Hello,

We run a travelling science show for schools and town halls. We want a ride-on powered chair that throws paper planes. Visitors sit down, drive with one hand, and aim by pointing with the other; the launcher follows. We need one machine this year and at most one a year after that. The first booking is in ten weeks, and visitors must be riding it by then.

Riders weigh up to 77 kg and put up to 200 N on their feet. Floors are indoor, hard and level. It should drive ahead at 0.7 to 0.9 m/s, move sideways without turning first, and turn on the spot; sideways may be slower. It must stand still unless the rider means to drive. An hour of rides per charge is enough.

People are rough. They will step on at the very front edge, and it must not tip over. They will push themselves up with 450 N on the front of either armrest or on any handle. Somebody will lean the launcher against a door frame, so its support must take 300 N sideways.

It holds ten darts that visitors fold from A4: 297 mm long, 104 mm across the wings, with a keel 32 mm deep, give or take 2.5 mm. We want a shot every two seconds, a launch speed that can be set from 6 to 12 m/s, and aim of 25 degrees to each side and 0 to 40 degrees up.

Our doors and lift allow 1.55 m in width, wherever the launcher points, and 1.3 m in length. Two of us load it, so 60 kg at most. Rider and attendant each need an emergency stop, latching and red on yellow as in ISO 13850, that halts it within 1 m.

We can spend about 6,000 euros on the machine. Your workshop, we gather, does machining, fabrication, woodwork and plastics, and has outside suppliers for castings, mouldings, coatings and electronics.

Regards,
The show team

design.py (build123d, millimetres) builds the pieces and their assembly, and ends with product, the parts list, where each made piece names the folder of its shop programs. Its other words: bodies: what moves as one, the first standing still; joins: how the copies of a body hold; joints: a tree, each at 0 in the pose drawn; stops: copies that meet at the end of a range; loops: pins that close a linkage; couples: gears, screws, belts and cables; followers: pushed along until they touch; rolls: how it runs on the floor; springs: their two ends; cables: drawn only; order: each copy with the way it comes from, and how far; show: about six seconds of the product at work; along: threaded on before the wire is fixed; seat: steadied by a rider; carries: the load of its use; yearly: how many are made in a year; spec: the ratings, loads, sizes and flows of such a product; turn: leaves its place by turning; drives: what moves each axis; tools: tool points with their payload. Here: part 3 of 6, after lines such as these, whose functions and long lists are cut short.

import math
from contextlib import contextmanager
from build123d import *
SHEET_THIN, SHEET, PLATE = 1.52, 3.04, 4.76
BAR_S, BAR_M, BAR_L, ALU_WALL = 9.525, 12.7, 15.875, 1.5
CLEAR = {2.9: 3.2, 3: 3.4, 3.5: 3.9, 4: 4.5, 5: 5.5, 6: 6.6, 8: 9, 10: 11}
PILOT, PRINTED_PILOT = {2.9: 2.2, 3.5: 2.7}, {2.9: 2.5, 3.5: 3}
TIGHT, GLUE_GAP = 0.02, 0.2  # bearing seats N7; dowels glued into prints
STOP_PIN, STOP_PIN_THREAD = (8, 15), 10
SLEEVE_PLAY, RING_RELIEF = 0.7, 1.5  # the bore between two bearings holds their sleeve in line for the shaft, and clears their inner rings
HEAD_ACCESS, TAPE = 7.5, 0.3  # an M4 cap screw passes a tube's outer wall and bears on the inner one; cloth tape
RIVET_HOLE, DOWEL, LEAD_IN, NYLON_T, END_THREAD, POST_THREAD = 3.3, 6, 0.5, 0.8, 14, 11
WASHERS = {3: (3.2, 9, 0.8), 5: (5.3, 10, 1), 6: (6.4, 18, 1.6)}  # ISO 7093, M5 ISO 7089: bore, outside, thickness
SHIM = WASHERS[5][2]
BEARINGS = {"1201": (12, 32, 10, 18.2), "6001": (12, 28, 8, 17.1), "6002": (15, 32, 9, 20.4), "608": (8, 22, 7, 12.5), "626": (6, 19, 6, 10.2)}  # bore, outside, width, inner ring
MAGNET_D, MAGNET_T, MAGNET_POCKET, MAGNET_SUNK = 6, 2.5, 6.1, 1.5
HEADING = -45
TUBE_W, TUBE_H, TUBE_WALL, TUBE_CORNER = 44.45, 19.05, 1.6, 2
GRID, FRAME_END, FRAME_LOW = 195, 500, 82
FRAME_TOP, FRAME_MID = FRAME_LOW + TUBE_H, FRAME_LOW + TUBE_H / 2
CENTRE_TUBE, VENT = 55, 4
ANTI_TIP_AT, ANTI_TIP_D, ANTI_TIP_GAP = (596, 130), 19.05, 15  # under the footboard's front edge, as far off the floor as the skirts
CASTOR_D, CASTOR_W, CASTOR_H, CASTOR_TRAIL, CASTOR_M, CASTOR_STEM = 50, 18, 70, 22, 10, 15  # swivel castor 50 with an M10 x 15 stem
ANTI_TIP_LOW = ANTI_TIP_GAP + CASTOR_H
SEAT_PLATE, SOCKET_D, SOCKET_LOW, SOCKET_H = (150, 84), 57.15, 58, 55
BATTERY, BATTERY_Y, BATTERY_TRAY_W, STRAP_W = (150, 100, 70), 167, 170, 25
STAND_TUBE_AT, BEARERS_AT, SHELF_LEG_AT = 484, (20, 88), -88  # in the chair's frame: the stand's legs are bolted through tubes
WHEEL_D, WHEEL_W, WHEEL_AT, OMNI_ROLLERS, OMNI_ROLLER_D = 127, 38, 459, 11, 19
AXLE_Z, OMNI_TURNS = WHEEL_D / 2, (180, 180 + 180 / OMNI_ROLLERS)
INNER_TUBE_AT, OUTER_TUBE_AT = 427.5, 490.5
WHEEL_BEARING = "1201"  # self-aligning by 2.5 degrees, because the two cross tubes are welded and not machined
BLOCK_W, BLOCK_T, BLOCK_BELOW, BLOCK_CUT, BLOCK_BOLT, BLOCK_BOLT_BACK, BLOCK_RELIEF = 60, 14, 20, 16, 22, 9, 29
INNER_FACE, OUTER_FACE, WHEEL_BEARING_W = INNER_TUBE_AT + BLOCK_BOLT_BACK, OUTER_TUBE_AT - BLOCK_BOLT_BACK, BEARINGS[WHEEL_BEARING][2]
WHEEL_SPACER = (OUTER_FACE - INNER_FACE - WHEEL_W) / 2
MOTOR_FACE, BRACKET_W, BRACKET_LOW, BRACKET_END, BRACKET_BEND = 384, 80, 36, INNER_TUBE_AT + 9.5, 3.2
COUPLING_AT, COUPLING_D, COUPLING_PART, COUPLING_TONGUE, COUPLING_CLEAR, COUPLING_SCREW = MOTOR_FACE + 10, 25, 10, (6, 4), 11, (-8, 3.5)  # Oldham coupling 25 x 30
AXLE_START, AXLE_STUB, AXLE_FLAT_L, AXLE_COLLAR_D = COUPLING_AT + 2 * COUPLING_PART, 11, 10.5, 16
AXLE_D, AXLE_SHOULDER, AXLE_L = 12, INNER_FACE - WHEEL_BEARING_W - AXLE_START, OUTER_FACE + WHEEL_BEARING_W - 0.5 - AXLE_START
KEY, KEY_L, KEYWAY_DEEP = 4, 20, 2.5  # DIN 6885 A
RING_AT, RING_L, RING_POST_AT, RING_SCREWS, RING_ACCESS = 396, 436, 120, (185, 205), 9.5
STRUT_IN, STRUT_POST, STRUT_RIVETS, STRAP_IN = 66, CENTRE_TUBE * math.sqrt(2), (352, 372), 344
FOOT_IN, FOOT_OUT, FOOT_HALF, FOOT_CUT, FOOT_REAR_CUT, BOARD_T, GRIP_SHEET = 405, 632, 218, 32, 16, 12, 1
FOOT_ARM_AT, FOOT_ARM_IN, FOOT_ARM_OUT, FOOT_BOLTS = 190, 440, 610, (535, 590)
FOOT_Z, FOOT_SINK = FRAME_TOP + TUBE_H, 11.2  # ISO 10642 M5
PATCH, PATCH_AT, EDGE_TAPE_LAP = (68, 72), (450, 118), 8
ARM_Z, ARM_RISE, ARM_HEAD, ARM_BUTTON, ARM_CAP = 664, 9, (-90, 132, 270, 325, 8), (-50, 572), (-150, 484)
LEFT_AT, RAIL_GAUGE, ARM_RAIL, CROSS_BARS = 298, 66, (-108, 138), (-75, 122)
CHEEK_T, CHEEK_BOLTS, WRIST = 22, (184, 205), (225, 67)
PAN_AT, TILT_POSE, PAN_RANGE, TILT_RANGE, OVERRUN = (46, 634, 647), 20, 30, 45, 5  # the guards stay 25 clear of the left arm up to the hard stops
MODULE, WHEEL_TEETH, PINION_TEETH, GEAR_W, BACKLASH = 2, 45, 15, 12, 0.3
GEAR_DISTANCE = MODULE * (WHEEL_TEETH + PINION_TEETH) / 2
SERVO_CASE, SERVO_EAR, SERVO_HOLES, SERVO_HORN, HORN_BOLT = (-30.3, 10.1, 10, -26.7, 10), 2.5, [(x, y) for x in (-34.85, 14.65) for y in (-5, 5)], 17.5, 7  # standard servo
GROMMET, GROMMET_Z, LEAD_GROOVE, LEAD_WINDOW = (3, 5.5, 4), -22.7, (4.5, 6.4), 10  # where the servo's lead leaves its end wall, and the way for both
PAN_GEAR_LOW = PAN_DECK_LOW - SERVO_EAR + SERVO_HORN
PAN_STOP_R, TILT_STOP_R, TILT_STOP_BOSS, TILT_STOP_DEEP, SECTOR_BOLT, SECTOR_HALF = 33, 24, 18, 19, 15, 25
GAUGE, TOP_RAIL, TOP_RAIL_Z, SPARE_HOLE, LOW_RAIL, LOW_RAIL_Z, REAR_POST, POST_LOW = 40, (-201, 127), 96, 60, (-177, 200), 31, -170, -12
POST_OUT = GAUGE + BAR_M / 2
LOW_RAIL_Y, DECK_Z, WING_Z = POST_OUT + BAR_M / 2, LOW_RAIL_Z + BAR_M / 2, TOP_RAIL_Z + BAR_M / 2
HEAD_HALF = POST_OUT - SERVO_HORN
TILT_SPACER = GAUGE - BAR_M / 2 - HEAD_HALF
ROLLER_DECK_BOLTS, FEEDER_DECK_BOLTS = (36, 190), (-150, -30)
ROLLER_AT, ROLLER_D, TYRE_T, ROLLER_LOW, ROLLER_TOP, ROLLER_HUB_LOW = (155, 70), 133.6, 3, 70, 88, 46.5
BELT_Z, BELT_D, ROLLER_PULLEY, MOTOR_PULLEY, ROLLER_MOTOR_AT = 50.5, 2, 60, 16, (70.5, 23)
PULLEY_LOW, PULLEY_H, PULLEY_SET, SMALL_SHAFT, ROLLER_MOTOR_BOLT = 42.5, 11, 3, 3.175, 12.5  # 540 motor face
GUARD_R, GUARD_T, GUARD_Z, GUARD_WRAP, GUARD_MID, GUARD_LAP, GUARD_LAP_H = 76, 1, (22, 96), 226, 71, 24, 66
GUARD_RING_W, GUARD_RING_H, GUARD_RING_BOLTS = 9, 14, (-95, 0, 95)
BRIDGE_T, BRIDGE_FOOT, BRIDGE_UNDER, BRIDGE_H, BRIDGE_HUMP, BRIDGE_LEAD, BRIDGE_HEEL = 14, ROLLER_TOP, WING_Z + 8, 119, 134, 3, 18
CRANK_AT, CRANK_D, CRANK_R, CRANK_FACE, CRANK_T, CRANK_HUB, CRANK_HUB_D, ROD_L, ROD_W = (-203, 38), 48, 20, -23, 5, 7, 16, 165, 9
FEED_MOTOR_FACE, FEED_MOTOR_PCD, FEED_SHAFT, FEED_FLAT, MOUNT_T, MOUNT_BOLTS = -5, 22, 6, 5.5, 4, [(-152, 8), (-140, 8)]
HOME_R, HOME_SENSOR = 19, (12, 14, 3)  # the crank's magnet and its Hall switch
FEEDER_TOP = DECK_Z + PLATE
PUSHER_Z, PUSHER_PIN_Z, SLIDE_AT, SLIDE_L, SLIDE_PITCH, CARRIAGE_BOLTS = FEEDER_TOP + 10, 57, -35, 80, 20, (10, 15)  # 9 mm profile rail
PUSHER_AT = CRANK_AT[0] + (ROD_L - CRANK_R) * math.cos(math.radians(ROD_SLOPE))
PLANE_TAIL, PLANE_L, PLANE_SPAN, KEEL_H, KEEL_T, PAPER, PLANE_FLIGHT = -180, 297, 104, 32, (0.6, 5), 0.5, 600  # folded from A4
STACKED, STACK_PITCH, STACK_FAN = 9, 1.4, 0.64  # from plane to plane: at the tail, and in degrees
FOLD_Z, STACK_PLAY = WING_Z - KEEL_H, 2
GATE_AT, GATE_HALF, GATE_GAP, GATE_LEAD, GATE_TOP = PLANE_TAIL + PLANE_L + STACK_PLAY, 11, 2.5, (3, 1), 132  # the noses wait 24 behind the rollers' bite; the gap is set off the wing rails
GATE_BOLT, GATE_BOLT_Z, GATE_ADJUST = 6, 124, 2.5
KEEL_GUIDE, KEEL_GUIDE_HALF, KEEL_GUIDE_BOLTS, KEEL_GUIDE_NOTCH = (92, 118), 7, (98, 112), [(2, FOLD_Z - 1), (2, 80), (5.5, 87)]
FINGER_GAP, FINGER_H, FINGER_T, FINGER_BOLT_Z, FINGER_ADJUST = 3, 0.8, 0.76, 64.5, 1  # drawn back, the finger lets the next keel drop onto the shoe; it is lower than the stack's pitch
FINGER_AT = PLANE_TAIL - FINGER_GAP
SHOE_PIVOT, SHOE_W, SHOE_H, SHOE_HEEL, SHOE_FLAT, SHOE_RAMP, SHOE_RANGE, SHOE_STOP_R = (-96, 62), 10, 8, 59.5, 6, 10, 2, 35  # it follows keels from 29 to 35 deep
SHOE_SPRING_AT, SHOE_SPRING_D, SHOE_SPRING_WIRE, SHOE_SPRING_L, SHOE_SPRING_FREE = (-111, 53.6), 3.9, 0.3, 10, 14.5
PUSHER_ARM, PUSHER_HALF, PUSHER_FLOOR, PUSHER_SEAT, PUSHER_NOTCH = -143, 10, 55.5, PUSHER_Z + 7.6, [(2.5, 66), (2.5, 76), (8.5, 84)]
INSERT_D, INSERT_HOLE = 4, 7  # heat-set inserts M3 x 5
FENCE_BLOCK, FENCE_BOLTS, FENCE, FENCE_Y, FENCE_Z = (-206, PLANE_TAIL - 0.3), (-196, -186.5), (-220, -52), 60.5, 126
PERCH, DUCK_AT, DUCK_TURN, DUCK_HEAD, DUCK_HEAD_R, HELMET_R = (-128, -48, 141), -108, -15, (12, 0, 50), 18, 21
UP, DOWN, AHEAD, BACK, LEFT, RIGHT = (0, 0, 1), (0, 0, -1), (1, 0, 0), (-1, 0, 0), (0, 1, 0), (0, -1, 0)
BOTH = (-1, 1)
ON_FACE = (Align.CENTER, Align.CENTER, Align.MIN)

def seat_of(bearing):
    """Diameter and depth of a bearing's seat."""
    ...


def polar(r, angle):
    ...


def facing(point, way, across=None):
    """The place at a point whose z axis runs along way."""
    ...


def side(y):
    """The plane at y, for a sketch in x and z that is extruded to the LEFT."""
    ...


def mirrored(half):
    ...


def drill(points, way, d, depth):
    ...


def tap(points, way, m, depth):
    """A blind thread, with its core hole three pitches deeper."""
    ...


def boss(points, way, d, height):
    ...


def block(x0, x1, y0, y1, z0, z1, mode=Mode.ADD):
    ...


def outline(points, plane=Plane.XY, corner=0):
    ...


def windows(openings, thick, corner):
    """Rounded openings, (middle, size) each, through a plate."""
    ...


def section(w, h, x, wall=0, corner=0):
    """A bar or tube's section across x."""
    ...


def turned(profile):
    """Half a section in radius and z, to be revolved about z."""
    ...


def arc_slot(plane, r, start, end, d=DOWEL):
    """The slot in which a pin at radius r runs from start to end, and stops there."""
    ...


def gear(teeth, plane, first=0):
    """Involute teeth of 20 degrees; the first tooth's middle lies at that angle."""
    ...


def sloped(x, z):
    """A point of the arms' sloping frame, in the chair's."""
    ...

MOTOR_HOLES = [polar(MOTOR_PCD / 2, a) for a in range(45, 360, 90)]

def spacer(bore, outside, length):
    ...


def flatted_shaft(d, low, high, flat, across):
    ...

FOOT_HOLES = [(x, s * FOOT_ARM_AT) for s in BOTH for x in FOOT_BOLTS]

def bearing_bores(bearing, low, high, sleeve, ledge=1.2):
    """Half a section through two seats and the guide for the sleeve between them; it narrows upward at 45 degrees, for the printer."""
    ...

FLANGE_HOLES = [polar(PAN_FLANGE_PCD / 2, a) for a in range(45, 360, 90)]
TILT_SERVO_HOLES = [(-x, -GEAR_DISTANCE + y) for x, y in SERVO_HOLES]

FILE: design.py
def make_pan_head():
    """The pan gear with a tower that carries the tilt bearings and the tilt servo."""
    outside, width = seat_of("626")
    foot = PAN_GEAR_LOW + GEAR_W
    long, short, wide = SERVO_CASE[:3]
    roof, middle = -GEAR_DISTANCE + wide + 0.25, -(long + short) / 2
    with BuildPart() as head:
        extrude(gear(WHEEL_TEETH, Plane.XY.offset(PAN_GEAR_LOW)), GEAR_W)
        with BuildSketch(side(-HEAD_HALF)):
            Polygon((-21, foot), (30, foot), (30, foot + 2), (42, foot + 14), (42, -46), (16, -4), (16, 0), (-16, 0), (-21, -30), align=None)
            Circle(16)
            Polygon((-short - 0.25, roof), (-short - 0.25, -GEAR_DISTANCE - wide - 0.25), (-long + 0.25, -GEAR_DISTANCE - wide - 0.25), (-long + 0.25, roof), (middle, roof + 20), align=None, mode=Mode.SUBTRACT)
        extrude(amount=2 * HEAD_HALF, dir=LEFT)
        drill([(0, -HEAD_HALF, 0)], LEFT, BAR_S + SLEEVE_PLAY, 2 * HEAD_HALF)
        for s in BOTH:
            drill([(0, s * HEAD_HALF, 0)], (0, -s, 0), outside, width)
            drill([(0, s * HEAD_HALF, 0)], (0, -s, 0), outside - 4, width + RING_RELIEF)
        (deep, broad), level = LEAD_GROOVE, HEAD_HALF + GROMMET_Z
        with BuildSketch(side(HEAD_HALF)):  # the servo's grommet and lead slide down it, to a window in the rear wall
            with Locations((-short, -GEAR_DISTANCE)):
                SlotOverall(2 * deep, broad)
        extrude(amount=LEAD_WINDOW / 2 - GROMMET_Z, dir=RIGHT, mode=Mode.SUBTRACT)
        block(-25, -short, level - LEAD_WINDOW / 2, level + LEAD_WINDOW / 2, -GEAR_DISTANCE - broad / 2, -GEAR_DISTANCE + broad / 2, Mode.SUBTRACT)
        drill([(x, HEAD_HALF, z) for x, z in TILT_SERVO_HOLES], RIGHT, PRINTED_PILOT[2.9], 13)
        boss([(0, HEAD_HALF, -TILT_STOP_R)], LEFT, TILT_STOP_BOSS, POST_OUT - 1 - HEAD_HALF)
        drill([(0, POST_OUT - 1, -TILT_STOP_R)], RIGHT, DOWEL + GLUE_GAP, TILT_STOP_DEEP)
        drill([(0, 0, PAN_GEAR_LOW)], UP, AXLE_D + 0.2, 3.4)
        drill([(x, y, PAN_GEAR_LOW) for x, y in FLANGE_HOLES], UP, PRINTED_PILOT[3.5], 15)
        extrude(arc_slot(Plane.XY.offset(PAN_GEAR_LOW), PAN_STOP_R, 180 - PAN_RANGE - OVERRUN, 180 + PAN_RANGE + OVERRUN, STOP_PIN[0]), GEAR_W, mode=Mode.SUBTRACT)
    return head.part


def make_pinion():
    with BuildPart() as pinion:
        extrude(gear(PINION_TEETH, Plane.XY, 90 + 180 / PINION_TEETH), GEAR_W)
        drill([(s * HORN_BOLT, 0, 0) for s in BOTH], UP, CLEAR[3], GEAR_W)
        drill([(0, 0, 0)], UP, 6, GEAR_W)  # reaches the horn's screw
    return pinion.part


def make_tilt_sector():
    """Drawn flat, y up the launcher's post; its top edge bears under the low rail, and the slot stops it beyond both ends of the tilt."""
    down, top = -90 - TILT_POSE, LOW_RAIL_Z - BAR_M / 2 - 0.2
    first, last = (down + gap * 360 / WHEEL_TEETH for gap in (-6.5, 6.5))  # it ends between teeth
    with BuildPart() as sector:
        extrude(gear(WHEEL_TEETH, Plane.XY, down), GEAR_W)
        extrude(outline([(SECTOR_HALF, top), (-SECTOR_HALF, top), polar(38, first), polar(70, first), polar(90, down), polar(70, last), polar(38, last)]), GEAR_W, mode=Mode.INTERSECT)
        extrude(arc_slot(Plane.XY, TILT_STOP_R, -90 - TILT_RANGE - OVERRUN, -90 + OVERRUN), GEAR_W, mode=Mode.SUBTRACT)
        drill([(0, 0, 0)], UP, 6.3, GEAR_W)
        drill([(0, SECTOR_BOLT, 0)], UP, CLEAR[4], GEAR_W)
    return sector.part


TILT_AXLE_D, TILT_AXLE_L, TILT_AXLE_LEAD = 6, 2 * POST_OUT + GEAR_W - 0.2, 0.8


def make_tilt_axle():
    with BuildPart() as axle:
        Cylinder(TILT_AXLE_D / 2, TILT_AXLE_L, align=ON_FACE)
        chamfer(axle.edges().filter_by(GeomType.CIRCLE), TILT_AXLE_LEAD)
        tap([(0, 0, 0)], UP, 3, 10)
        tap([(0, 0, TILT_AXLE_L)], DOWN, 3, 10)
    return axle.part


def make_tilt_spacer():
    return spacer(6.2, 9, TILT_SPACER)


def make_tilt_sleeve():
    return spacer(6.2, BAR_S, 2 * (HEAD_HALF - BEARINGS["626"][2]))


def make_servo():
    long, short, wide, low, high = SERVO_CASE
    with BuildPart() as case:
        block(long, short, -wide, wide, low, high)
        block(long - 7.05, short + 7.05, -wide, wide, 0, SERVO_EAR)
        fillet(case.edges().filter_by(Axis.Z).group_by(SortBy.LENGTH)[0], 1.5)
        boss([(0, 0, high)], UP, 13, 1.6)
        out, broad, tall = GROMMET
        block(short, short + out, -broad / 2, broad / 2, GROMMET_Z - tall / 2, GROMMET_Z + tall / 2)
        fillet(case.edges().filter_by(Axis.Z).filter_by(lambda edge: abs(edge.center().X - short - out) < 0.01), 1)
        drill([(x, y, 0) for x, y in SERVO_HOLES], UP, CLEAR[3], SERVO_EAR)  # through its eyelets
        drill([(0, 0, high + 1.6)], DOWN, 6, 4)
    return case.part


def make_servo_horn():
    """The splined output with its round metal horn."""
    with BuildPart() as horn:
        boss([(0, 0, SERVO_HORN)], DOWN, 20, 4.5)
        boss([(0, 0, SERVO_HORN)], DOWN, 5.9, SERVO_HORN - SERVO_CASE[4] + 2.4)
        drill([(s * HORN_BOLT, 0, SERVO_HORN) for s in BOTH], DOWN, 3, 4.5)
    return horn.part


# ---------------------------------------------------------------- launcher

GUARD_RING_HOLES = [polar(GUARD_R - GUARD_RING_W / 2, a) for a in GUARD_RING_BOLTS]
RING_HOLES_IN_DECK = [(ROLLER_AT[0] + x, s * (ROLLER_AT[1] + y)) for s in BOTH for x, y in [polar(GUARD_R - GUARD_RING_W / 2, GUARD_MID + a) for a in GUARD_RING_BOLTS]]
ROLLER_MOTOR_HOLES = [(ROLLER_MOTOR_AT[0] + a * ROLLER_MOTOR_BOLT, s * ROLLER_MOTOR_AT[1]) for s in BOTH for a in BOTH]
SLIDE_HOLES = [SLIDE_AT + (k - 1.5) * SLIDE_PITCH for k in range(4)]
CARRIAGE_HOLES = [(a * CARRIAGE_BOLTS[0] / 2, b * CARRIAGE_BOLTS[1] / 2) for a in BOTH for b in BOTH]
FEED_MOTOR_HOLES = [polar(FEED_MOTOR_PCD / 2, a) for a in range(45, 360, 90)]


def make_top_rail():
    """The planes' wings slide on it, so its screws sit inside."""
    with BuildPart() as rail:
        extrude(section(BAR_M, BAR_M, TOP_RAIL[0], ALU_WALL), TOP_RAIL[1] - TOP_RAIL[0])
        top = BAR_M / 2
        drill([(x, 0, top) for x in (REAR_POST, 0)], DOWN, HEAD_ACCESS, top)
        drill([(x, 0, -top) for x in (REAR_POST, 0)], UP, CLEAR[4], top)
        drill([(x, top, 0) for x in (*FENCE_BOLTS, SPARE_HOLE)], RIGHT, PILOT[3.5], BAR_M)
    return rail.part

def make_low_rail():
    """Its inner wall is screwed to the posts; the left one as drawn, the right one rolled over."""
    half = BAR_M / 2
    with BuildPart() as rail:
        extrude(section(BAR_M, BAR_M, LOW_RAIL[0], ALU_WALL), LOW_RAIL[1] - LOW_RAIL[0])
        drill([(x, half, 0) for x in (REAR_POST, 0)], RIGHT, HEAD_ACCESS, half)
        drill([(x, -half, 0) for x in (REAR_POST, 0)], LEFT, CLEAR[4], half)
        drill([(x, 0, half) for x in ROLLER_DECK_BOLTS + FEEDER_DECK_BOLTS], DOWN, PILOT[3.5], BAR_M)
    return rail.part


def launcher_post(pivot):
    """Along x, up from the height of the tilt axis."""
    top = TOP_RAIL_Z - BAR_M / 2
    with BuildPart() as bar:
        extrude(section(BAR_M, BAR_M, POST_LOW), top - POST_LOW)
        tap([(top, 0, 0)], BACK, 4, POST_THREAD)
        drill([(x, -BAR_M / 2, 0) for x in ((LOW_RAIL_Z, SECTOR_BOLT) if pivot else (LOW_RAIL_Z,))], LEFT, 4, BAR_M)
        if pivot:
            drill([(0, -BAR_M / 2, 0)], LEFT, 6.03, BAR_M)
    return bar.part


def make_pivot_post():
    return launcher_post(pivot=True)


def make_rear_post():
    return launcher_post(pivot=False)


def make_roller_deck():
    x, y = ROLLER_AT
    edge = LOW_RAIL_Y + BAR_M / 2
    with BuildPart() as deck:
        with BuildSketch():
            with Locations((x, y), (x, -y)):
                Circle(GUARD_R)
            Polygon(*mirrored([(ROLLER_DECK_BOLTS[0] - 10, edge), (LOW_RAIL[1], edge)]), align=None)
            with Locations(*[(x + u, s * (y + v)) for s in BOTH for u, v in (polar(42, a) for a in (25, 90, 150))]):
                Circle(15, mode=Mode.SUBTRACT)  # lightening
        extrude(amount=SHEET)
        drill([(x, s * y, 0) for s in BOTH], UP, CLEAR[4], SHEET)
        drill([(u, s * LOW_RAIL_Y, 0) for s in BOTH for u in ROLLER_DECK_BOLTS], UP, CLEAR[3.5], SHEET)
        drill([(ROLLER_MOTOR_AT[0], s * ROLLER_MOTOR_AT[1], 0) for s in BOTH], UP, 13.2, SHEET)
        drill([(u, v, 0) for u, v in ROLLER_MOTOR_HOLES], UP, CLEAR[3], SHEET)
        drill([(u, v, 0) for u, v in RING_HOLES_IN_DECK] + [(u, 0, 0) for u in KEEL_GUIDE_BOLTS], UP, CLEAR[2.9], SHEET)
    return deck.part


def make_feeder_deck():
    edge, neck = LOW_RAIL_Y + BAR_M / 2, GAUGE - BAR_M / 2 - 2
    rear, front = FEEDER_DECK_BOLTS[0] - 10, FEEDER_DECK_BOLTS[1] + 10
    with BuildPart() as deck:
        extrude(outline(mirrored([(rear, edge), (front, edge), (front, neck), (SLIDE_AT + SLIDE_L / 2 + 5, neck)]), corner=3), PLATE)
        block(rear, -70, CRANK_FACE - 9, CRANK_FACE + 4, 0, PLATE, Mode.SUBTRACT)  # the rod dips through
        windows([((-76, 28), (76, 30))], PLATE, 6)  # lightening
        drill([(u, s * LOW_RAIL_Y, 0) for s in BOTH for u in FEEDER_DECK_BOLTS], UP, CLEAR[3.5], PLATE)
        drill([(u, 0, 0) for u in SLIDE_HOLES] + [(u, v, 0) for u, v in MOUNT_BOLTS], UP, 3, PLATE)
    return deck.part


ROLLER_AXLE_L, ROLLER_SHOULDER, ROLLER_SLEEVE_D = BRIDGE_FOOT - 0.3 - DECK_Z - SHEET, ROLLER_HUB_LOW - DECK_Z - SHEET, 12


def make_roller_axle():
    with BuildPart() as axle:
        revolve(turned([(0, 0), (6, 0), (6, ROLLER_SHOULDER), (4, ROLLER_SHOULDER), (4, ROLLER_AXLE_L - 0.6), (3.4, ROLLER_AXLE_L), (0, ROLLER_AXLE_L)]), Axis.Z)
        tap([(0, 0, 0)], UP, 4, POST_THREAD)
        tap([(0, 0, ROLLER_AXLE_L)], DOWN, 4, POST_THREAD)
    return axle.part


def make_roller():
    """Disc, rim and belt pulley in one, with a bearing at each end of the hub; it is printed on its disc."""
    r, hub, groove = ROLLER_D / 2, ROLLER_PULLEY / 2 + 1, ROLLER_PULLEY / 2 - BELT_D / math.sqrt(2)
    flank = hub - groove
    with BuildPart() as roller:
        revolve(turned([(0, ROLLER_TOP), (r, ROLLER_TOP), (r, ROLLER_LOW), (r - 3, ROLLER_LOW), (r - 3, ROLLER_TOP - 4), (hub, ROLLER_TOP - 4), (hub, BELT_Z + flank), (groove, BELT_Z), (hub, BELT_Z - flank), (hub, ROLLER_HUB_LOW), (0, ROLLER_HUB_LOW)]), Axis.Z)
        revolve(turned([(x, -z) for x, z in bearing_bores("608", -ROLLER_TOP, -ROLLER_HUB_LOW, ROLLER_SLEEVE_D, ledge=0.3)]), Axis.Z, mode=Mode.SUBTRACT)
    return roller.part


def make_roller_sleeve():
    return spacer(8.2, ROLLER_SLEEVE_D, ROLLER_TOP - ROLLER_HUB_LOW - 2 * BEARINGS["608"][2])


def make_tyre():
    return spacer(ROLLER_D, ROLLER_D + 2 * TYRE_T, ROLLER_TOP - ROLLER_LOW)


def make_motor_pulley():
    with BuildPart() as pulley:
        Cylinder(MOTOR_PULLEY / 2 + 1, PULLEY_H, align=ON_FACE)
        with BuildSketch(Plane.XZ):
            with Locations((MOTOR_PULLEY / 2 + BELT_D, BELT_Z - PULLEY_LOW)):
                SlotOverall(3 * BELT_D, BELT_D)
        revolve(axis=Axis.Z, mode=Mode.SUBTRACT)
        drill([(0, 0, 0)], UP, SMALL_SHAFT, PULLEY_H)
        drill([(0, 0, PULLEY_SET)], BACK, 3, MOTOR_PULLEY)
    return pulley.part


BELT_SPAN = math.hypot(ROLLER_AT[0] - ROLLER_MOTOR_AT[0], ROLLER_AT[1] - ROLLER_MOTOR_AT[1])
BELT_ANGLE = math.degrees(math.atan2(ROLLER_AT[1] - ROLLER_MOTOR_AT[1], ROLLER_AT[0] - ROLLER_MOTOR_AT[0]))


def make_belt():
    small, large = MOTOR_PULLEY / 2, ROLLER_PULLEY / 2
    leave = 90 + math.degrees(math.asin((large - small) / BELT_SPAN))
    (sx, sy), (lx, ly) = polar(small, leave), polar(large, leave)
    with BuildPart() as belt:
        with BuildLine() as path:
            Line((sx, sy), (BELT_SPAN + lx, ly))
            ThreePointArc((BELT_SPAN + lx, ly), (BELT_SPAN + large, 0), (BELT_SPAN + lx, -ly))
            Line((BELT_SPAN + lx, -ly), (sx, -sy))
            ThreePointArc((sx, -sy), (-small, 0), (sx, sy))
        with BuildSketch(Plane(origin=path.line @ 0, z_dir=path.line % 0)):
            Circle(BELT_D / 2)
        sweep(path=path.wire())
    return belt.part


def make_roller_motor():
    with BuildPart() as motor:
        revolve(turned([(0, 4.5), (6.5, 4.5), (6.5, 0), (16.9, 0), (17.9, -1), (17.9, -50), (6, -50), (6, -54), (0, -54)]), Axis.Z)
        for s in BOTH:
            block(-2.4, 2.4, s * 14 - 0.25, s * 14 + 0.25, -56, -50)
            block(s * 18, s * 15.5, -6, 6, -42, -37, Mode.SUBTRACT)
        drill([(s * ROLLER_MOTOR_BOLT, 0, 0) for s in BOTH], DOWN, 3, 3.5)
        drill([(0, 0, 4.5)], DOWN, SMALL_SHAFT + 0.1, 12)
    return motor.part


def make_roller_motor_shaft():
    return flatted_shaft(SMALL_SHAFT, -7.5, 13, 0, 0)


def guard_arc(inner, outer, wrap=GUARD_WRAP):
    with BuildSketch() as arc:
        with BuildLine():
            for r in (inner, outer):
                CenterArc((0, 0), r, -wrap / 2, wrap)
            for s in BOTH:
                Line(polar(inner, s * wrap / 2), polar(outer, s * wrap / 2))
        make_face()
    return arc.sketch


def make_guard_ring():
    with BuildPart() as ring:
        extrude(guard_arc(GUARD_R - GUARD_RING_W, GUARD_R), GUARD_RING_H)
        drill([(x, y, 0) for x, y in GUARD_RING_HOLES], UP, PRINTED_PILOT[2.9], GUARD_RING_H)
    return ring.part


def make_guard():
    with BuildPart() as guard:
        extrude(guard_arc(GUARD_R, GUARD_R + GUARD_T), GUARD_Z[1] - GUARD_Z[0])
    return guard.part


def make_guard_lap():
    """Doubles the guard's free end at the muzzle."""
    with BuildPart() as lap:
        extrude(guard_arc(GUARD_R + GUARD_T, GUARD_R + 2 * GUARD_T, GUARD_LAP), GUARD_LAP_H)
    return lap.part


def make_bridge():
    """Ties the rollers' axles together, well clear of the wings, and carries the gate in two slots."""
    y, rear = ROLLER_AT[1], -BRIDGE_T / 2
    half = [(y - 6, BRIDGE_UNDER), (y - 6, BRIDGE_FOOT), (y + 6, BRIDGE_FOOT), (y + 6, WING_Z - 3), (y + 12, WING_Z + 1), (y + 12, BRIDGE_H), (34, BRIDGE_H), (22, BRIDGE_H + 5), (14, BRIDGE_HUMP)]
    with BuildPart() as bridge:
        extrude(outline([*half, *[(-v, z) for v, z in reversed(half)]], Plane.YZ.offset(rear)), BRIDGE_T)
        for s in BOTH:
            extrude(outline([(rear, BRIDGE_UNDER), (rear + BRIDGE_LEAD, BRIDGE_UNDER), (rear, BRIDGE_UNDER + BRIDGE_LEAD)], side(s * (y - 6))), y - 6 - GATE_HALF, dir=(0, -s, 0), mode=Mode.SUBTRACT)
            extrude(outline([(rear, BRIDGE_FOOT + 2), (rear - BRIDGE_HEEL, BRIDGE_FOOT + 2), (rear - BRIDGE_HEEL, BRIDGE_FOOT + 7), (rear, WING_Z - 3)], side(s * y)), 6, both=True)
        with BuildSketch(Plane.YZ):
            with Locations(*[(s * GATE_BOLT, GATE_BOLT_Z) for s in BOTH]):
                SlotCenterToCenter(2 * GATE_ADJUST, CLEAR[3], rotation=90)
        extrude(amount=BRIDGE_T / 2, both=True, mode=Mode.SUBTRACT)
        drill([(0, s * y, BRIDGE_FOOT) for s in BOTH], UP, CLEAR[4], BRIDGE_H)
    return bridge.part


GATE_FRONT = ROLLER_AT[0] - BRIDGE_T / 2
GATE_HOLES = [(GATE_FRONT, s * GATE_BOLT, GATE_BOLT_Z) for s in BOTH]


def make_gate():
    """Holds the stack's noses back, clear of the rollers; only the lowest plane's wings pass under its lip."""
    lip, (long, high) = WING_Z + GATE_GAP, GATE_LEAD
    profile = [(GATE_AT, lip + high), (GATE_AT + long, lip), (TOP_RAIL[1], lip), (GATE_FRONT, BRIDGE_UNDER), (GATE_FRONT, GATE_TOP), (GATE_AT, GATE_TOP)]
    with BuildPart() as gate:
        extrude(outline(profile, side(0)), GATE_HALF, both=True)
        drill(GATE_HOLES, BACK, INSERT_D, INSERT_HOLE)
    return gate.part


def notch(half, x):
    """A flared slot for the keels, across x."""
    return outline([*half, *[(-y, z) for y, z in reversed(half)]], Plane.YZ.offset(x))


def make_keel_guide():
    """Centres the waiting keel's nose between the rollers."""
    (rear, front), foot, floor, top = KEEL_GUIDE, DECK_Z + SHEET, KEEL_GUIDE_NOTCH[0][1], KEEL_GUIDE_NOTCH[-1][1]
    with BuildPart() as guide:
        block(rear, front, -KEEL_GUIDE_HALF, KEEL_GUIDE_HALF, foot, top)
        extrude(notch(KEEL_GUIDE_NOTCH, rear), front - rear, dir=AHEAD, mode=Mode.SUBTRACT)
        extrude(outline([(rear, floor), (rear, floor - 4), (rear + 12, floor)], side(0)), KEEL_GUIDE_NOTCH[0][0], both=True, mode=Mode.SUBTRACT)  # ramp
        drill([(x, 0, foot) for x in KEEL_GUIDE_BOLTS], UP, PRINTED_PILOT[2.9], 12)
    return guide.part


def make_feeder_mount():
    x, z = CRANK_AT
    face, front = FEED_MOTOR_FACE, MOUNT_BOLTS[1][0] + 7
    heel = FEEDER_DECK_BOLTS[0] - 11
    with BuildPart() as mount:
        with BuildSketch(side(face - MOUNT_T)):
            Polygon((x, z - 17), (heel - 12, z - 17), (heel, FEEDER_TOP - 8), (heel, FEEDER_TOP), (front, FEEDER_TOP), (front, FEEDER_TOP + 6), (heel, z + 17), (x, z + 17), align=None)
            with Locations(CRANK_AT):
                Circle(17)
                Circle(8.1, mode=Mode.SUBTRACT)
        extrude(amount=MOUNT_T, dir=LEFT)
        block(heel + 1, front, face, face + 22, FEEDER_TOP, FEEDER_TOP + 6)
        drill([(x + u, face, z + w) for u, w in FEED_MOTOR_HOLES], RIGHT, CLEAR[3], MOUNT_T)
        drill([(u, v, FEEDER_TOP) for u, v in MOUNT_BOLTS], UP, CLEAR[3], 6)
    return mount.part


def make_feeder_motor():
    with BuildPart() as motor:
        revolve(turned([(0, 2), (8, 2), (8, 0), (14, 0), (14, -33), (13, -33), (13.85, -35), (13.85, -71), (5, -71), (5, -73), (0, -73)]), Axis.Z)
        for s in BOTH:
            block(-1.5, 1.5, s * 10 - 0.25, s * 10 + 0.25, -76, -71)  # terminals
        drill([(x, y, 0) for x, y in FEED_MOTOR_HOLES], DOWN, 3, 5)
        drill([(0, 0, 2)], DOWN, 6.1, 10)
    return motor.part


def make_feeder_motor_shaft():
    return flatted_shaft(FEED_SHAFT, -8, 16, 12, FEED_FLAT)


def make_crank():
    """The disc's outer face is z = 0; crank pin and set screw lie on x, and the magnet opposite them on the back."""
    with BuildPart() as crank:
        boss([(0, 0, 0)], DOWN, CRANK_D, CRANK_T)
        boss([(0, 0, 0)], DOWN, CRANK_HUB_D, CRANK_T + CRANK_HUB)
        drill([(0, 0, 0)], DOWN, FEED_SHAFT, CRANK_T + CRANK_HUB)
        drill([(CRANK_R, 0, 0)], DOWN, 3, CRANK_T)
        drill([(0, 0, -CRANK_T - CRANK_HUB / 2)], AHEAD, 3, CRANK_HUB_D / 2)
        drill([(-HOME_R, 0, -CRANK_T)], UP, MAGNET_POCKET, MAGNET_SUNK)
    return crank.part


def make_home_sensor():
    """Faces the crank's magnet while the finger is drawn back."""
    with BuildPart() as sensor:
        Box(*HOME_SENSOR, align=ON_FACE)
        fillet(sensor.edges().filter_by(Axis.Z), 1.5)
    return sensor.part


def make_feeder_rod():
    with BuildPart() as rod:
        with BuildSketch():
            with Locations((ROD_L / 2, 0)):
                SlotCenterToCenter(ROD_L, ROD_W)
        extrude(amount=SHEET)
        drill([(0, 0, 0), (ROD_L, 0, 0)], UP, 4.03, SHEET)
    return rod.part


SHOE_LOW, SHOE_TOP = SHOE_PIVOT[1] - SHOE_H / 2, SHOE_PIVOT[1] + SHOE_H / 2
SHOE_PINS = [(SHOE_PIVOT[0], 3), (SHOE_PIVOT[0] - SHOE_STOP_R, 2)]  # pivot and stop: place and diameter


def make_pusher():
    """Rides on the carriage; the shoe rocks in its arm, and a notch keeps the keel's tail over the shoe."""
    top, root, slot = PUSHER_Z + 11, PUSHER_AT - 14, SHOE_W / 2 + 0.3
    ears = SHOE_PIVOT[0] + SHOE_H
    with BuildPart() as pusher:
        block(root, PUSHER_AT + 14, CRANK_FACE, 12, PUSHER_Z, top)
        block(PUSHER_ARM, root, -PUSHER_HALF, PUSHER_HALF, PUSHER_Z, SHOE_TOP)
        block(ears, root, -PUSHER_HALF, PUSHER_HALF, SHOE_TOP, PUSHER_NOTCH[-1][1])
        extrude(notch(PUSHER_NOTCH, ears), root - ears, dir=AHEAD, mode=Mode.SUBTRACT)
        block(PUSHER_ARM, ears - 2, -slot, slot, PUSHER_FLOOR, SHOE_TOP, Mode.SUBTRACT)
        for x, d in SHOE_PINS:
            drill([(x, -PUSHER_HALF, SHOE_PIVOT[1])], LEFT, d + GLUE_GAP, 2 * PUSHER_HALF)
        drill([(SHOE_SPRING_AT[0], 0, SHOE_SPRING_AT[1])], UP, SHOE_SPRING_D + 0.5, SHOE_SPRING_L)
        drill([(PUSHER_AT + x, y, PUSHER_Z) for x, y in CARRIAGE_HOLES], UP, CLEAR[3], 11)
        drill([(PUSHER_AT + x, y, top) for x, y in CARRIAGE_HOLES], DOWN, 6, top - PUSHER_SEAT)
        drill([(PUSHER_AT, CRANK_FACE, PUSHER_PIN_Z)], LEFT, INSERT_D, INSERT_HOLE)
    return pusher.part


def make_feed_shoe():
    """A light spring keeps it up against the lowest fold, so that the finger on its heel takes that keel, and passes under the next."""
    (x, z), toe = SHOE_PIVOT, FINGER_AT + SHOE_FLAT
    ramp = toe + (FOLD_Z - SHOE_TOP) / math.tan(math.radians(SHOE_RAMP))
    with BuildPart() as shoe:
        with BuildSketch(side(0)):
            Polygon((x, SHOE_LOW), (x, SHOE_TOP), (ramp, SHOE_TOP), (toe, FOLD_Z), (FINGER_AT, FOLD_Z), (FINGER_AT, SHOE_HEEL), (PUSHER_ARM, SHOE_LOW), align=None)
            with Locations(SHOE_PIVOT):
                Circle(SHOE_H / 2)
                Circle(SHOE_PINS[0][1] / 2 + 0.15, mode=Mode.SUBTRACT)
        extrude(amount=SHOE_W / 2, both=True)
        extrude(arc_slot(side(0).shift_origin((x, 0, z)), SHOE_STOP_R, 180 - SHOE_RANGE, 180 + SHOE_RANGE, SHOE_PINS[1][1]), SHOE_W / 2, both=True, mode=Mode.SUBTRACT)
        drill([(SHOE_SPRING_AT[0], 0, SHOE_SPRING_AT[1])], UP, SHOE_SPRING_D + 0.5, SHOE_SPRING_L)
        drill([(FINGER_AT, 0, FINGER_BOLT_Z)], AHEAD, INSERT_D, INSERT_HOLE)
    return shoe.part


def make_finger():
    """Drawn flat, y up from its screw; it is set to the paper that the planes are folded from."""
    with BuildPart() as finger:
        block(-SHOE_W / 2, SHOE_W / 2, SHOE_HEEL - FINGER_BOLT_Z, FOLD_Z + FINGER_H - FINGER_BOLT_Z, 0, FINGER_T)
        with BuildSketch():
            SlotCenterToCenter(2 * FINGER_ADJUST, 3.2, rotation=90)
        extrude(amount=FINGER_T, mode=Mode.SUBTRACT)
    return finger.part


def make_shoe_spring():
    return spacer(SHOE_SPRING_D - 2 * SHOE_SPRING_WIRE, SHOE_SPRING_D, SHOE_SPRING_L)


def make_slide_rail():
    with BuildPart() as rail:
        block(-SLIDE_L / 2, SLIDE_L / 2, -4.5, 4.5, 0, 6.5)
        for s in BOTH:
            block(-SLIDE_L / 2, SLIDE_L / 2, s * 3.7, s * 4.5, 3.4, 5, Mode.SUBTRACT)
        with Locations(*[(x - SLIDE_AT, 0, 6.5) for x in SLIDE_HOLES]):
            CounterBoreHole(1.75, 3, 3.5)
    return rail.part


def make_carriage():
    with BuildPart() as carriage:
        block(-14.45, 14.45, -10, 10, 2, 10)
        block(-15, 15, -4.53, 4.53, 0, 6.53, Mode.SUBTRACT)
        for s in BOTH:
            block(-14.45, 14.45, s * 3.73, s * 4.6, 3.43, 4.97)
        drill([(x, y, 10) for x, y in CARRIAGE_HOLES], DOWN, 3, 3)
    return carriage.part


def make_fence_block():
    """Carries the fence, and stops the stack from sliding back."""
    rear, front = FENCE_BLOCK
    low, top, inner, outer = TOP_RAIL_Z - BAR_M / 2, FENCE_Z - BAR_M / 2, FENCE_Y - BAR_M / 2, FENCE_Y + BAR_M / 2
    with BuildPart() as holder:
        extrude(outline([(POST_OUT, low), (outer, low), (outer, top), (inner, top), (inner, WING_Z - 0.5), (POST_OUT, WING_Z - 0.5)], Plane.YZ.offset(rear)), front - rear)
        block(front - 4, front, 10, inner, WING_Z + 0.2, top + 12)
        drill([(x, POST_OUT, TOP_RAIL_Z) for x in FENCE_BOLTS], LEFT, CLEAR[3.5], outer)
        drill([(x, outer, TOP_RAIL_Z) for x in FENCE_BOLTS], RIGHT, 7.2, outer - POST_OUT - 8)
        drill([(x, FENCE_Y, top) for x in FENCE_BOLTS], DOWN, PRINTED_PILOT[3.5], 14)
    return holder.part


def make_fence():
    with BuildPart() as fence:
        extrude(section(BAR_M, BAR_M, FENCE[0], ALU_WALL), FENCE[1] - FENCE[0])
        drill([(x, 0, BAR_M / 2) for x in FENCE_BOLTS], DOWN, CLEAR[3.5], BAR_M)
    return fence.part


def make_perch():
    """A green sleeve over the fence's end, on which the mascot sits."""
    rear, front, top = PERCH
    half = BAR_M / 2 + 0.1
    with BuildPart() as perch:
        block(rear, front, -half - 1.6, half + 10, -half - 2.5, top - FENCE_Z)
        fillet(perch.edges().filter_by(Axis.X), 2.5)
        block(rear, FENCE[1], -half, half, -half, half, Mode.SUBTRACT)
    return perch.part


def make_duck():
    with BuildPart() as duck:
        rows = [(-34, 38, 4, 4), (-27, 29, 26, 22), (-12, 20, 44, 42), (6, 18, 47, 42), (22, 20, 34, 32), (29, 21, 8, 8)]  # x, height, width, depth
        for x, z, w, h in rows:
            with BuildSketch(Plane.YZ.offset(x)):
                with Locations((0, z)):
                    Ellipse(w / 2, h / 2)
        loft()
        split(bisect_by=Plane.XY, keep=Keep.TOP)
        with Locations(DUCK_HEAD):
            Sphere(DUCK_HEAD_R, rotation=(90, 0, 0))
        with Locations((29, 0, 46)):
            Cylinder(9, 5)  # beak
    return duck.part


HELMET_RIM = Plane(Pos(*DUCK_HEAD) * Rot(0, -18, 0))


def make_duck_helmet():
    x, y, z = DUCK_HEAD
    with BuildPart() as helmet:
        with Locations(HELMET_RIM):
            Sphere(HELMET_R, arc_size1=0, align=None)
            with PolarLocations(13, 8, 22.5):
                Cylinder(1.5, HELMET_R, align=ON_FACE, mode=Mode.SUBTRACT)  # vents
        boss([(x, y, z + DUCK_HEAD_R)], UP, 4, 16)
        with Locations(DUCK_HEAD):
            Sphere(DUCK_HEAD_R + 0.02, rotation=(90, 0, 0), mode=Mode.SUBTRACT)
        with BuildSketch(Plane(origin=(x, y, 81))):
            with PolarLocations(11, 4, 25):
                SlotOverall(23, 5)
        extrude(amount=1.2)  # propeller
    return helmet.part


def make_chin_strap():
    with BuildPart() as strap:
        with BuildSketch(Plane(Pos(*DUCK_HEAD) * Rot(0, 35, 0))):
            Circle(DUCK_HEAD_R + 1)
            Circle(DUCK_HEAD_R + 0.02, mode=Mode.SUBTRACT)
        extrude(amount=2, both=True)
        split(bisect_by=HELMET_RIM, keep=Keep.BOTTOM)
    return strap.part


def wing(plane=Plane.XY):
    return outline(mirrored([(0, PLANE_SPAN / 2), (0.6 * PLANE_L, GAUGE), (PLANE_L, 10)]), plane)


def nested(k):
    """Where the wings of the k-th dart above the lowest lie; the folds in the keels' noses fan them up."""
    return Pos(0, 0, k * STACK_PITCH) * Rot(0, -k * STACK_FAN, 0)


def keel(k, x=0):
    """The V of that dart's keel, across x."""
    fold, mouth = (width / 2 for width in KEEL_T)
    return outline([(-fold, -KEEL_H), (fold, -KEEL_H), (mouth, 0), (-mouth, 0)], Plane(nested(k) * Plane.YZ.offset(x).location))


def make_paper_plane():
    """From the tail, with the wings' underside on z = 0; the next dart's keel lies in its own."""
    with BuildPart() as dart:
        extrude(wing(), PAPER)
        extrude(keel(0), PLANE_L)
        extrude(keel(1, -2), PLANE_L + 4, mode=Mode.SUBTRACT)
    return dart.part


def make_plane_stack():
    """The darts above the lowest as one solid."""
    corners = [(nested(k) * Pos(x, 0, PAPER / 2)).position for k, x in ((1, 1), (1, PLANE_L - 1), (STACKED, PLANE_L - 1), (STACKED, 1))]
    with BuildPart() as stack:
        extrude(keel(1), PLANE_L)
        for k in range(1, STACKED + 1):
            extrude(wing(Plane(nested(k))), PAPER)
        extrude(outline([(p.X, p.Z) for p in corners], side(0)), KEEL_T[1] / 2, both=True)  # the keels that lie in this one
    return stack.part


# ---------------------------------------------------------------- standard parts


def screw(d, length, head, height, socket):
    with BuildPart() as part:
        revolve(turned([(0, -length), (0.39 * d, -length), (d / 2, 0.12 * d - length), (d / 2, 0), *head, (0, height)]), Axis.Z)
        with BuildSketch(Plane.XY.offset(height)):
            RegularPolygon(socket / 2, 6, major_radius=False)
        extrude(amount=-0.5 * d if height > 0.6 * d or not height else -0.35 * d, mode=Mode.SUBTRACT)
    return part.part


def make_cap_screw(m, length):
    r = {3: 5.5, 4: 7, 5: 8.5, 6: 10}[m] / 2
    return screw(m, length, [(r, 0), (r, 0.9 * m), (0.9 * r, m)], m, {3: 2.5, 4: 3, 5: 4, 6: 5}[m])


def make_button_screw(m, length):
    r, k = {3: 5.7, 4: 7.6, 6: 10.5, 8: 14}[m] / 2, 0.55 * m
    return screw(m, length, [(r, 0), (r, 0.15 * k), (0.8 * r, 0.65 * k), (0.5 * r, k)], k, {3: 2, 4: 2.5, 6: 4, 8: 5}[m])


def make_countersunk_screw(m, length):
    with BuildPart() as part:
        revolve(turned([(0, -length), (0.4 * m, -length), (m / 2, 0.1 * m - length), (m / 2, -0.62 * m), (1.12 * m, 0), (0, 0)]), Axis.Z)
        with BuildSketch():
            RegularPolygon(0.3 * m, 6, major_radius=False)
        extrude(amount=-0.4 * m, mode=Mode.SUBTRACT)
    return part.part


def make_set_screw(m, length):
    return screw(m, length, [], 0, m / 2)


def make_tapping_screw(d, length):
    r, k = 0.95 * d, 0.83 * d
    with BuildPart() as part:
        revolve(turned([(0, -length), (0.1 * d, -length), (d / 2, 0.8 * d - length), (d / 2, 0), (r, 0), (r, 0.55 * k), (0.65 * r, k), (0, k)]), Axis.Z)
        with BuildSketch(Plane.XY.offset(k)):
            Rectangle(d, 0.22 * d)
            Rectangle(0.22 * d, d)
        extrude(amount=-0.5 * k, mode=Mode.SUBTRACT)
    return part.part


def make_shoulder_screw():
    with BuildPart() as part:
        revolve(turned([(0, -5), (1.5, -5), (1.5, 0), (1.99, 0), (1.99, 4), (3.5, 4), (3.5, 7), (0, 7)]), Axis.Z)
        with BuildSketch(Plane.XY.offset(7)):
            RegularPolygon(1, 6, major_radius=False)
        extrude(amount=-1.5, mode=Mode.SUBTRACT)
    return part.part


def make_lock_nut(m):
    flats, body, height = {5: (8, 4.7, 6.2), 6: (10, 5.2, 7)}[m]
    with BuildPart() as nut:
        with BuildSketch():
            RegularPolygon(flats / 2, 6, major_radius=False)
        extrude(amount=body)
        boss([(0, 0, body)], UP, flats - 0.6, height - body)
        drill([(0, 0, 0)], UP, m, height)
    return nut.part


def make_rivet(grip):
    """A 3.2 mm blind rivet as set."""
    with BuildPart() as rivet:
        revolve(turned([(0, 0.4), (1, 0.4), (1, 1.3), (2.2, 1.05), (3.35, 0.45), (3.35, 0), (1.6, 0), (1.6, -grip), (2.3, -grip - 0.05), (2.3, -grip - 1.5), (1.6, -grip - 3.2), (0, -grip - 4)]), Axis.Z)
    return rivet.part


def make_dowel(d, length, edge=0):
    with BuildPart() as pin:
        Cylinder(d / 2, length, align=ON_FACE)
        chamfer(pin.edges().filter_by(GeomType.CIRCLE), edge or 0.1 * d)
    return pin.part


def make_inner_ring(name):
    bore, _, width, ring = BEARINGS[name]
    return spacer(bore, ring, width)


def make_outer_ring(name):
    """With its balls and shields."""
    _, outside, width, ring = BEARINGS[name]
    shield = outside / 2 - 0.16 * (outside - ring)
    with BuildPart() as outer:
        revolve(turned([(ring / 2 + 0.05, 0.3), (shield, 0.3), (shield, 0), (outside / 2, 0), (outside / 2, width), (shield, width), (shield, width - 0.3), (ring / 2 + 0.05, width - 0.3)]), Axis.Z)
    return outer.part


def make_washer(bore, outside, thick):
    return spacer(bore, outside, thick)


def make_magnet():
    return make_dowel(MAGNET_D, MAGNET_T, 0.15)


def make_insert():
    with BuildPart() as insert:
        boss([(0, 0, 0)], DOWN, INSERT_D, 5)
        drill([(0, 0, 0)], DOWN, 3, 5)
    return insert.part


# ---------------------------------------------------------------- where each copy sits, and the order in which it goes in

CHAIR = Rot(0, 0, HEADING)
SIDES = [CHAIR * Rot(0, 0, 90 * k) for k in range(4)]  # front, left, rear, right
UNITS = [Rot(0, 0, 90 * k) for k in range(4)]
ARM = CHAIR * Pos(0, 0, ARM_Z) * Rot(0, -ARM_RISE, 0)
LEFT_ARM = ARM * Pos(0, LEFT_AT, 0)
GIMBAL = CHAIR * Pos(sloped(*WRIST)[0], LEFT_AT, sloped(*WRIST)[1])
PAN = CHAIR * Pos(*PAN_AT)
LAUNCH = PAN * Rot(0, -TILT_POSE, 0)
CASTORS = [CHAIR * Pos(ANTI_TIP_AT[0], s * ANTI_TIP_AT[1], ANTI_TIP_LOW) * Rot(0, 0, 180) for s in BOTH]
UPRIGHT, ACROSS, OVER = Rot(0, -90, 0), Rot(0, 0, 90), Rot(180, 0, 0)  # for bars that are drawn along x

# Set screws, shoulder screws and the screws of axles, castors, couplings, motors, pinions and stop pins go in with medium threadlocker
PLACES, BODIES, JOINS, ORDER = {}, {"base": []}, [], []
BENCH = [(ORDER, "base")]


def point(frame, p=(0, 0, 0)):
    return [round(v, 3) for v in (frame * Pos(*p)).position]


def direction(frame, way):
    return [round(v, 5) for v in ((frame * Pos(*way)).position - frame.position).normalized()]


def copy(name, place, body=None):
    PLACES.setdefault(name, []).append(place)
    label = f"{name}-{len(PLACES[name])}"
    BODIES.setdefault(body or BENCH[-1][1], []).append(label)
    return label


def placed(name, piece):
    return [place * piece for place in PLACES[name]]


def put(name, places, way=UP, travel=40, body=None):
    """Copies of a piece, each coming from way in its own frame; gives their names."""
    several = isinstance(places, list)
    steps, labels = {}, []
    for place in places if several else [places]:
        labels.append(copy(name, place, body))
        steps.setdefault(tuple(direction(place, way)), []).append(labels[-1])
    BENCH[-1][0].extend({"put": these, "from": list(world), "travel": travel} for world, these in steps.items())
    return labels if several else labels[0]


def put_unit(parts, way=UP, travel=40):
    """The parts of one bought unit, (name, place, body) each, in one step."""
    labels = [copy(*part) for part in parts]
    BENCH[-1][0].append({"put": labels, "from": direction(parts[0][1], way), "travel": travel})
    return labels


@contextmanager
def group(name, frame, way, travel, body=None):
    """What is put within is built on the bench, and then goes in as one."""
    BENCH.append(([], body or BENCH[-1][1]))
    yield
    ORDER.append({"group": name, "steps": BENCH.pop()[0]})
    BENCH[-1][0].append({"put": ["@" + name], "from": direction(frame, way), "travel": travel})


@contextmanager
def onto(body):
    """What is put within goes straight onto that body, piece by piece."""
    BENCH.append((BENCH[-1][0], body))
    yield
    BENCH.pop()


def join(kind, these, those):
    as_list = lambda names: names if isinstance(names, list) else [names]
    JOINS.extend([a, b, kind] for a in as_list(these) for b in as_list(those))


def screws(name, frame, points, head=UP, body=None, further=3):
    """Screws whose heads bear at these points and look toward head."""
    return put(name, [frame * facing(p, head) for p in points], travel=float(name.split("x")[-1]) + further, body=body)


def bearing(size, place, inner=None, outer=None, way=UP, travel=20):
    return put_unit([(f"Bearing {size} outer ring", place, outer), (f"Bearing {size} inner ring", place, inner)], way, travel)


def coupling_hub(place, shaft, way):
    join("clamp", put("Coupling hub", place, way, 15), shaft)
    screws("Cap screw M3x10", place, [(*COUPLING_SCREW, COUPLING_PART / 2)], LEFT, further=8)


def stop_button(place, head):
    labels = put_unit([("Stop button body", place, None), ("Stop button head", place, head)])
    put("Stop button nut", place, DOWN, 15)
    put("Stop button contacts", place, DOWN, 10)
    return labels


def weld_frame():
    long = [put(name, Pos(0, s * GRID, FRAME_MID)) for s, name in zip(BOTH, ("Long tube", "Drilled long tube"))]
    inner = put("Inner tube", [Pos(x, 0, FRAME_MID) * ACROSS for x in (-GRID, -CENTRE_TUBE, CENTRE_TUBE, GRID)])
    join("weld", inner, long)
    stubs = {}
    for a, tube in zip(BOTH, long):
        stubs[a] = put("Stub tube", [Pos(b * GRID, a * (GRID + TUBE_W / 2), FRAME_MID) * Rot(0, 0, 90 * a) for b in BOTH])
        join("weld", stubs[a], tube)
    cross = [put("Cross tube", [unit * Pos(r, 0, FRAME_MID) * ACROSS for r in (INNER_TUBE_AT, OUTER_TUBE_AT)]) for unit in UNITS]
    for tubes, ends in zip(cross, (long, stubs[1], long, stubs[-1])):
        join("weld", tubes, ends)
    arms = put("Foot arm", [CHAIR * Pos(0, s * FOOT_ARM_AT, FRAME_TOP + TUBE_H / 2) for s in BOTH])
    join("weld", arms[0], stubs[-1][1])
    join("weld", arms[1], long[0])
    bar = put("Foot bar", CHAIR * Pos(ANTI_TIP_AT[0], 0, FRAME_TOP + TUBE_H / 2) * ACROSS)
    join("weld", bar, arms)
    join("weld", put("Anti-tip foot", CASTORS, DOWN, 8), bar)
    under = [(stubs[-1][1], long[0]), (long[1], stubs[1][1]), (stubs[1][0], long[1]), (long[0], stubs[-1][0])]
    for frame, tubes, centre in zip(SIDES, under, (inner[2], inner[2], inner[1], inner[1])):
        for s, tube in zip(BOTH, tubes):
            join("weld", put("Ring post", frame * Pos(RING_AT, s * RING_POST_AT, FRAME_TOP)), tube)
        join("weld", put("Ring post", frame * Pos(STRUT_POST, 0, FRAME_TOP)), centre)
    plate = put("Seat plate", Pos(0, 0, FRAME_TOP), travel=90)
    join("weld", plate, inner[1:3])
    join("weld", put("Seat socket", Pos(0, 0, SOCKET_LOW), travel=60), plate)
    join("weld", put("Stand tube", CHAIR * Pos(0, STAND_TUBE_AT, FRAME_MID), travel=30), [long[1], stubs[1][1]])
    join("weld", put("Battery tray", Pos(0, BATTERY_Y, FRAME_TOP)), [long[1], *inner[1:3]])

def fit_drive(number, unit):
    wheel, width = f"wheel {number}", WHEEL_BEARING_W
    outward = lambda r: unit * facing((r, 0, AXLE_Z), AHEAD, LEFT)
    inward = lambda r: unit * facing((r, 0, AXLE_Z), BACK, RIGHT)
    axle = outward(AXLE_START)
    with group(f"axle {number}", unit, DOWN, 130, wheel):
        housing = put("Bearing block", outward(INNER_FACE), body="base")
        join("press", bearing(WHEEL_BEARING, outward(INNER_FACE - width), outer="base")[0], housing)
        with group(f"shaft {number}", axle, DOWN, AXLE_L):
            coupling_hub(axle * Pos(0, 0, COUPLING_PART) * OVER, put("Axle", axle), UP)
        put("Wheel spacer", outward(INNER_FACE), travel=70)
        put("Key", axle * facing((AXLE_D / 2 - KEYWAY_DEEP, 0, WHEEL_AT - AXLE_START), AHEAD, UP), travel=10)
        rows = [outward(WHEEL_AT + s * WHEEL_W / 4) * Rot(0, 0, turn) for s, turn in zip(BOTH, OMNI_TURNS)]
        put_unit([("Omni wheel", outward(WHEEL_AT), None), *[("Omni rollers", row, None) for row in rows]], travel=60)
        put("Wheel spacer", outward(OUTER_FACE - WHEEL_SPACER), travel=20)
        ring = bearing(WHEEL_BEARING, outward(OUTER_FACE), outer="base")[0]
        join("press", ring, put("Bearing block", inward(OUTER_FACE), DOWN, 20, "base"))
        put("Large washer M6", outward(OUTER_FACE + width), travel=10)
        screws("Button screw M6x12", unit, [(OUTER_FACE + width + WASHERS[6][2], 0, AXLE_Z)], AHEAD)
    put("Frame sleeve", [unit * Pos(r, s * BLOCK_BOLT, FRAME_LOW + TUBE_WALL) for r in (INNER_TUBE_AT, OUTER_TUBE_AT) for s in BOTH], travel=20)
    put("Washer M5", [unit * Pos(r, s * BLOCK_BOLT, FRAME_TOP) for r in (INNER_TUBE_AT, OUTER_TUBE_AT) for s in BOTH], travel=5)  # the inner two are shims, chosen to bring the motor level with the axle
    screws("Cap screw M5x30", unit, [(OUTER_TUBE_AT, s * BLOCK_BOLT, FRAME_TOP + SHIM) for s in BOTH])
    with group(f"motor {number}", unit, BACK, 45):
        put("Motor bracket", unit * Pos(MOTOR_FACE, 0, AXLE_Z))
        shaft = put_unit([("Wheel motor", outward(MOTOR_FACE), None), ("Wheel motor shaft", outward(MOTOR_FACE) * ACROSS, wheel)], DOWN, 30)[1]
        screws("Button screw M4x8", outward(MOTOR_FACE), [(x, y, SHEET) for x, y in MOTOR_HOLES])
        with onto(wheel):
            coupling_hub(outward(COUPLING_AT) * ACROSS, shaft, UP)
            put("Coupling disc", outward(COUPLING_AT + COUPLING_PART) * ACROSS, travel=10)
    screws("Cap screw M5x35", unit, [(INNER_TUBE_AT, s * BLOCK_BOLT, FRAME_TOP + SHIM + SHEET) for s in BOTH])


def fit_footboard():
    for k, place in enumerate(CASTORS, 1):
        put_unit([("Castor head", place, None), ("Castor fork", place, f"castor fork {k}"), ("Castor wheel", place, f"castor wheel {k}")], DOWN, CASTOR_STEM + 3)
    for k, s in enumerate(BOTH, 1):
        ends = [CHAIR * Pos(x, s * FOOT_ARM_AT, FRAME_TOP + TUBE_H / 2) * Rot(0, 0, turn) for x, turn in ((FOOT_ARM_OUT, 0), (FOOT_ARM_IN, 180))]
        join("press", put("Tube plug", ends, AHEAD, 14), f"Foot arm-{k}")
    put("Frame sleeve", [CHAIR * Pos(x, y, FRAME_TOP + TUBE_WALL) for x, y in FOOT_HOLES], travel=20)
    board = put("Footboard", CHAIR * Pos(0, 0, FOOT_Z), travel=70)
    screws("Countersunk screw M5x40", CHAIR, [(x, y, FOOT_Z + BOARD_T) for x, y in FOOT_HOLES])
    put("Washer M5", [CHAIR * facing((x, y, FRAME_TOP), DOWN) for x, y in FOOT_HOLES], travel=12)
    put("Lock nut M5", [CHAIR * facing((x, y, FRAME_TOP - SHIM), DOWN) for x, y in FOOT_HOLES], travel=12)
    sheet = put("Grip sheet", CHAIR * Pos(0, 0, FOOT_Z + BOARD_T), travel=50)
    join("glue", sheet, board)
    tape = copy("Edge tape", CHAIR * Pos(0, 0, FOOT_Z))
    ORDER.append({"put": [tape], "in_place": "wound"})
    join("glue", tape, board)
    join("glue", put("Heel patch", [CHAIR * Pos(PATCH_AT[0], s * PATCH_AT[1], FOOT_Z + BOARD_T + GRIP_SHEET) for s in BOTH]), sheet)


def fit_battery():
    place = Pos(0, BATTERY_Y, FRAME_TOP + SHEET_THIN)
    battery = put("Battery", place, travel=80)
    strap = copy("Battery strap", place)
    ORDER.append({"put": [strap], "in_place": "tied"})
    join("tie", strap, [battery, "Drilled long tube-1"])
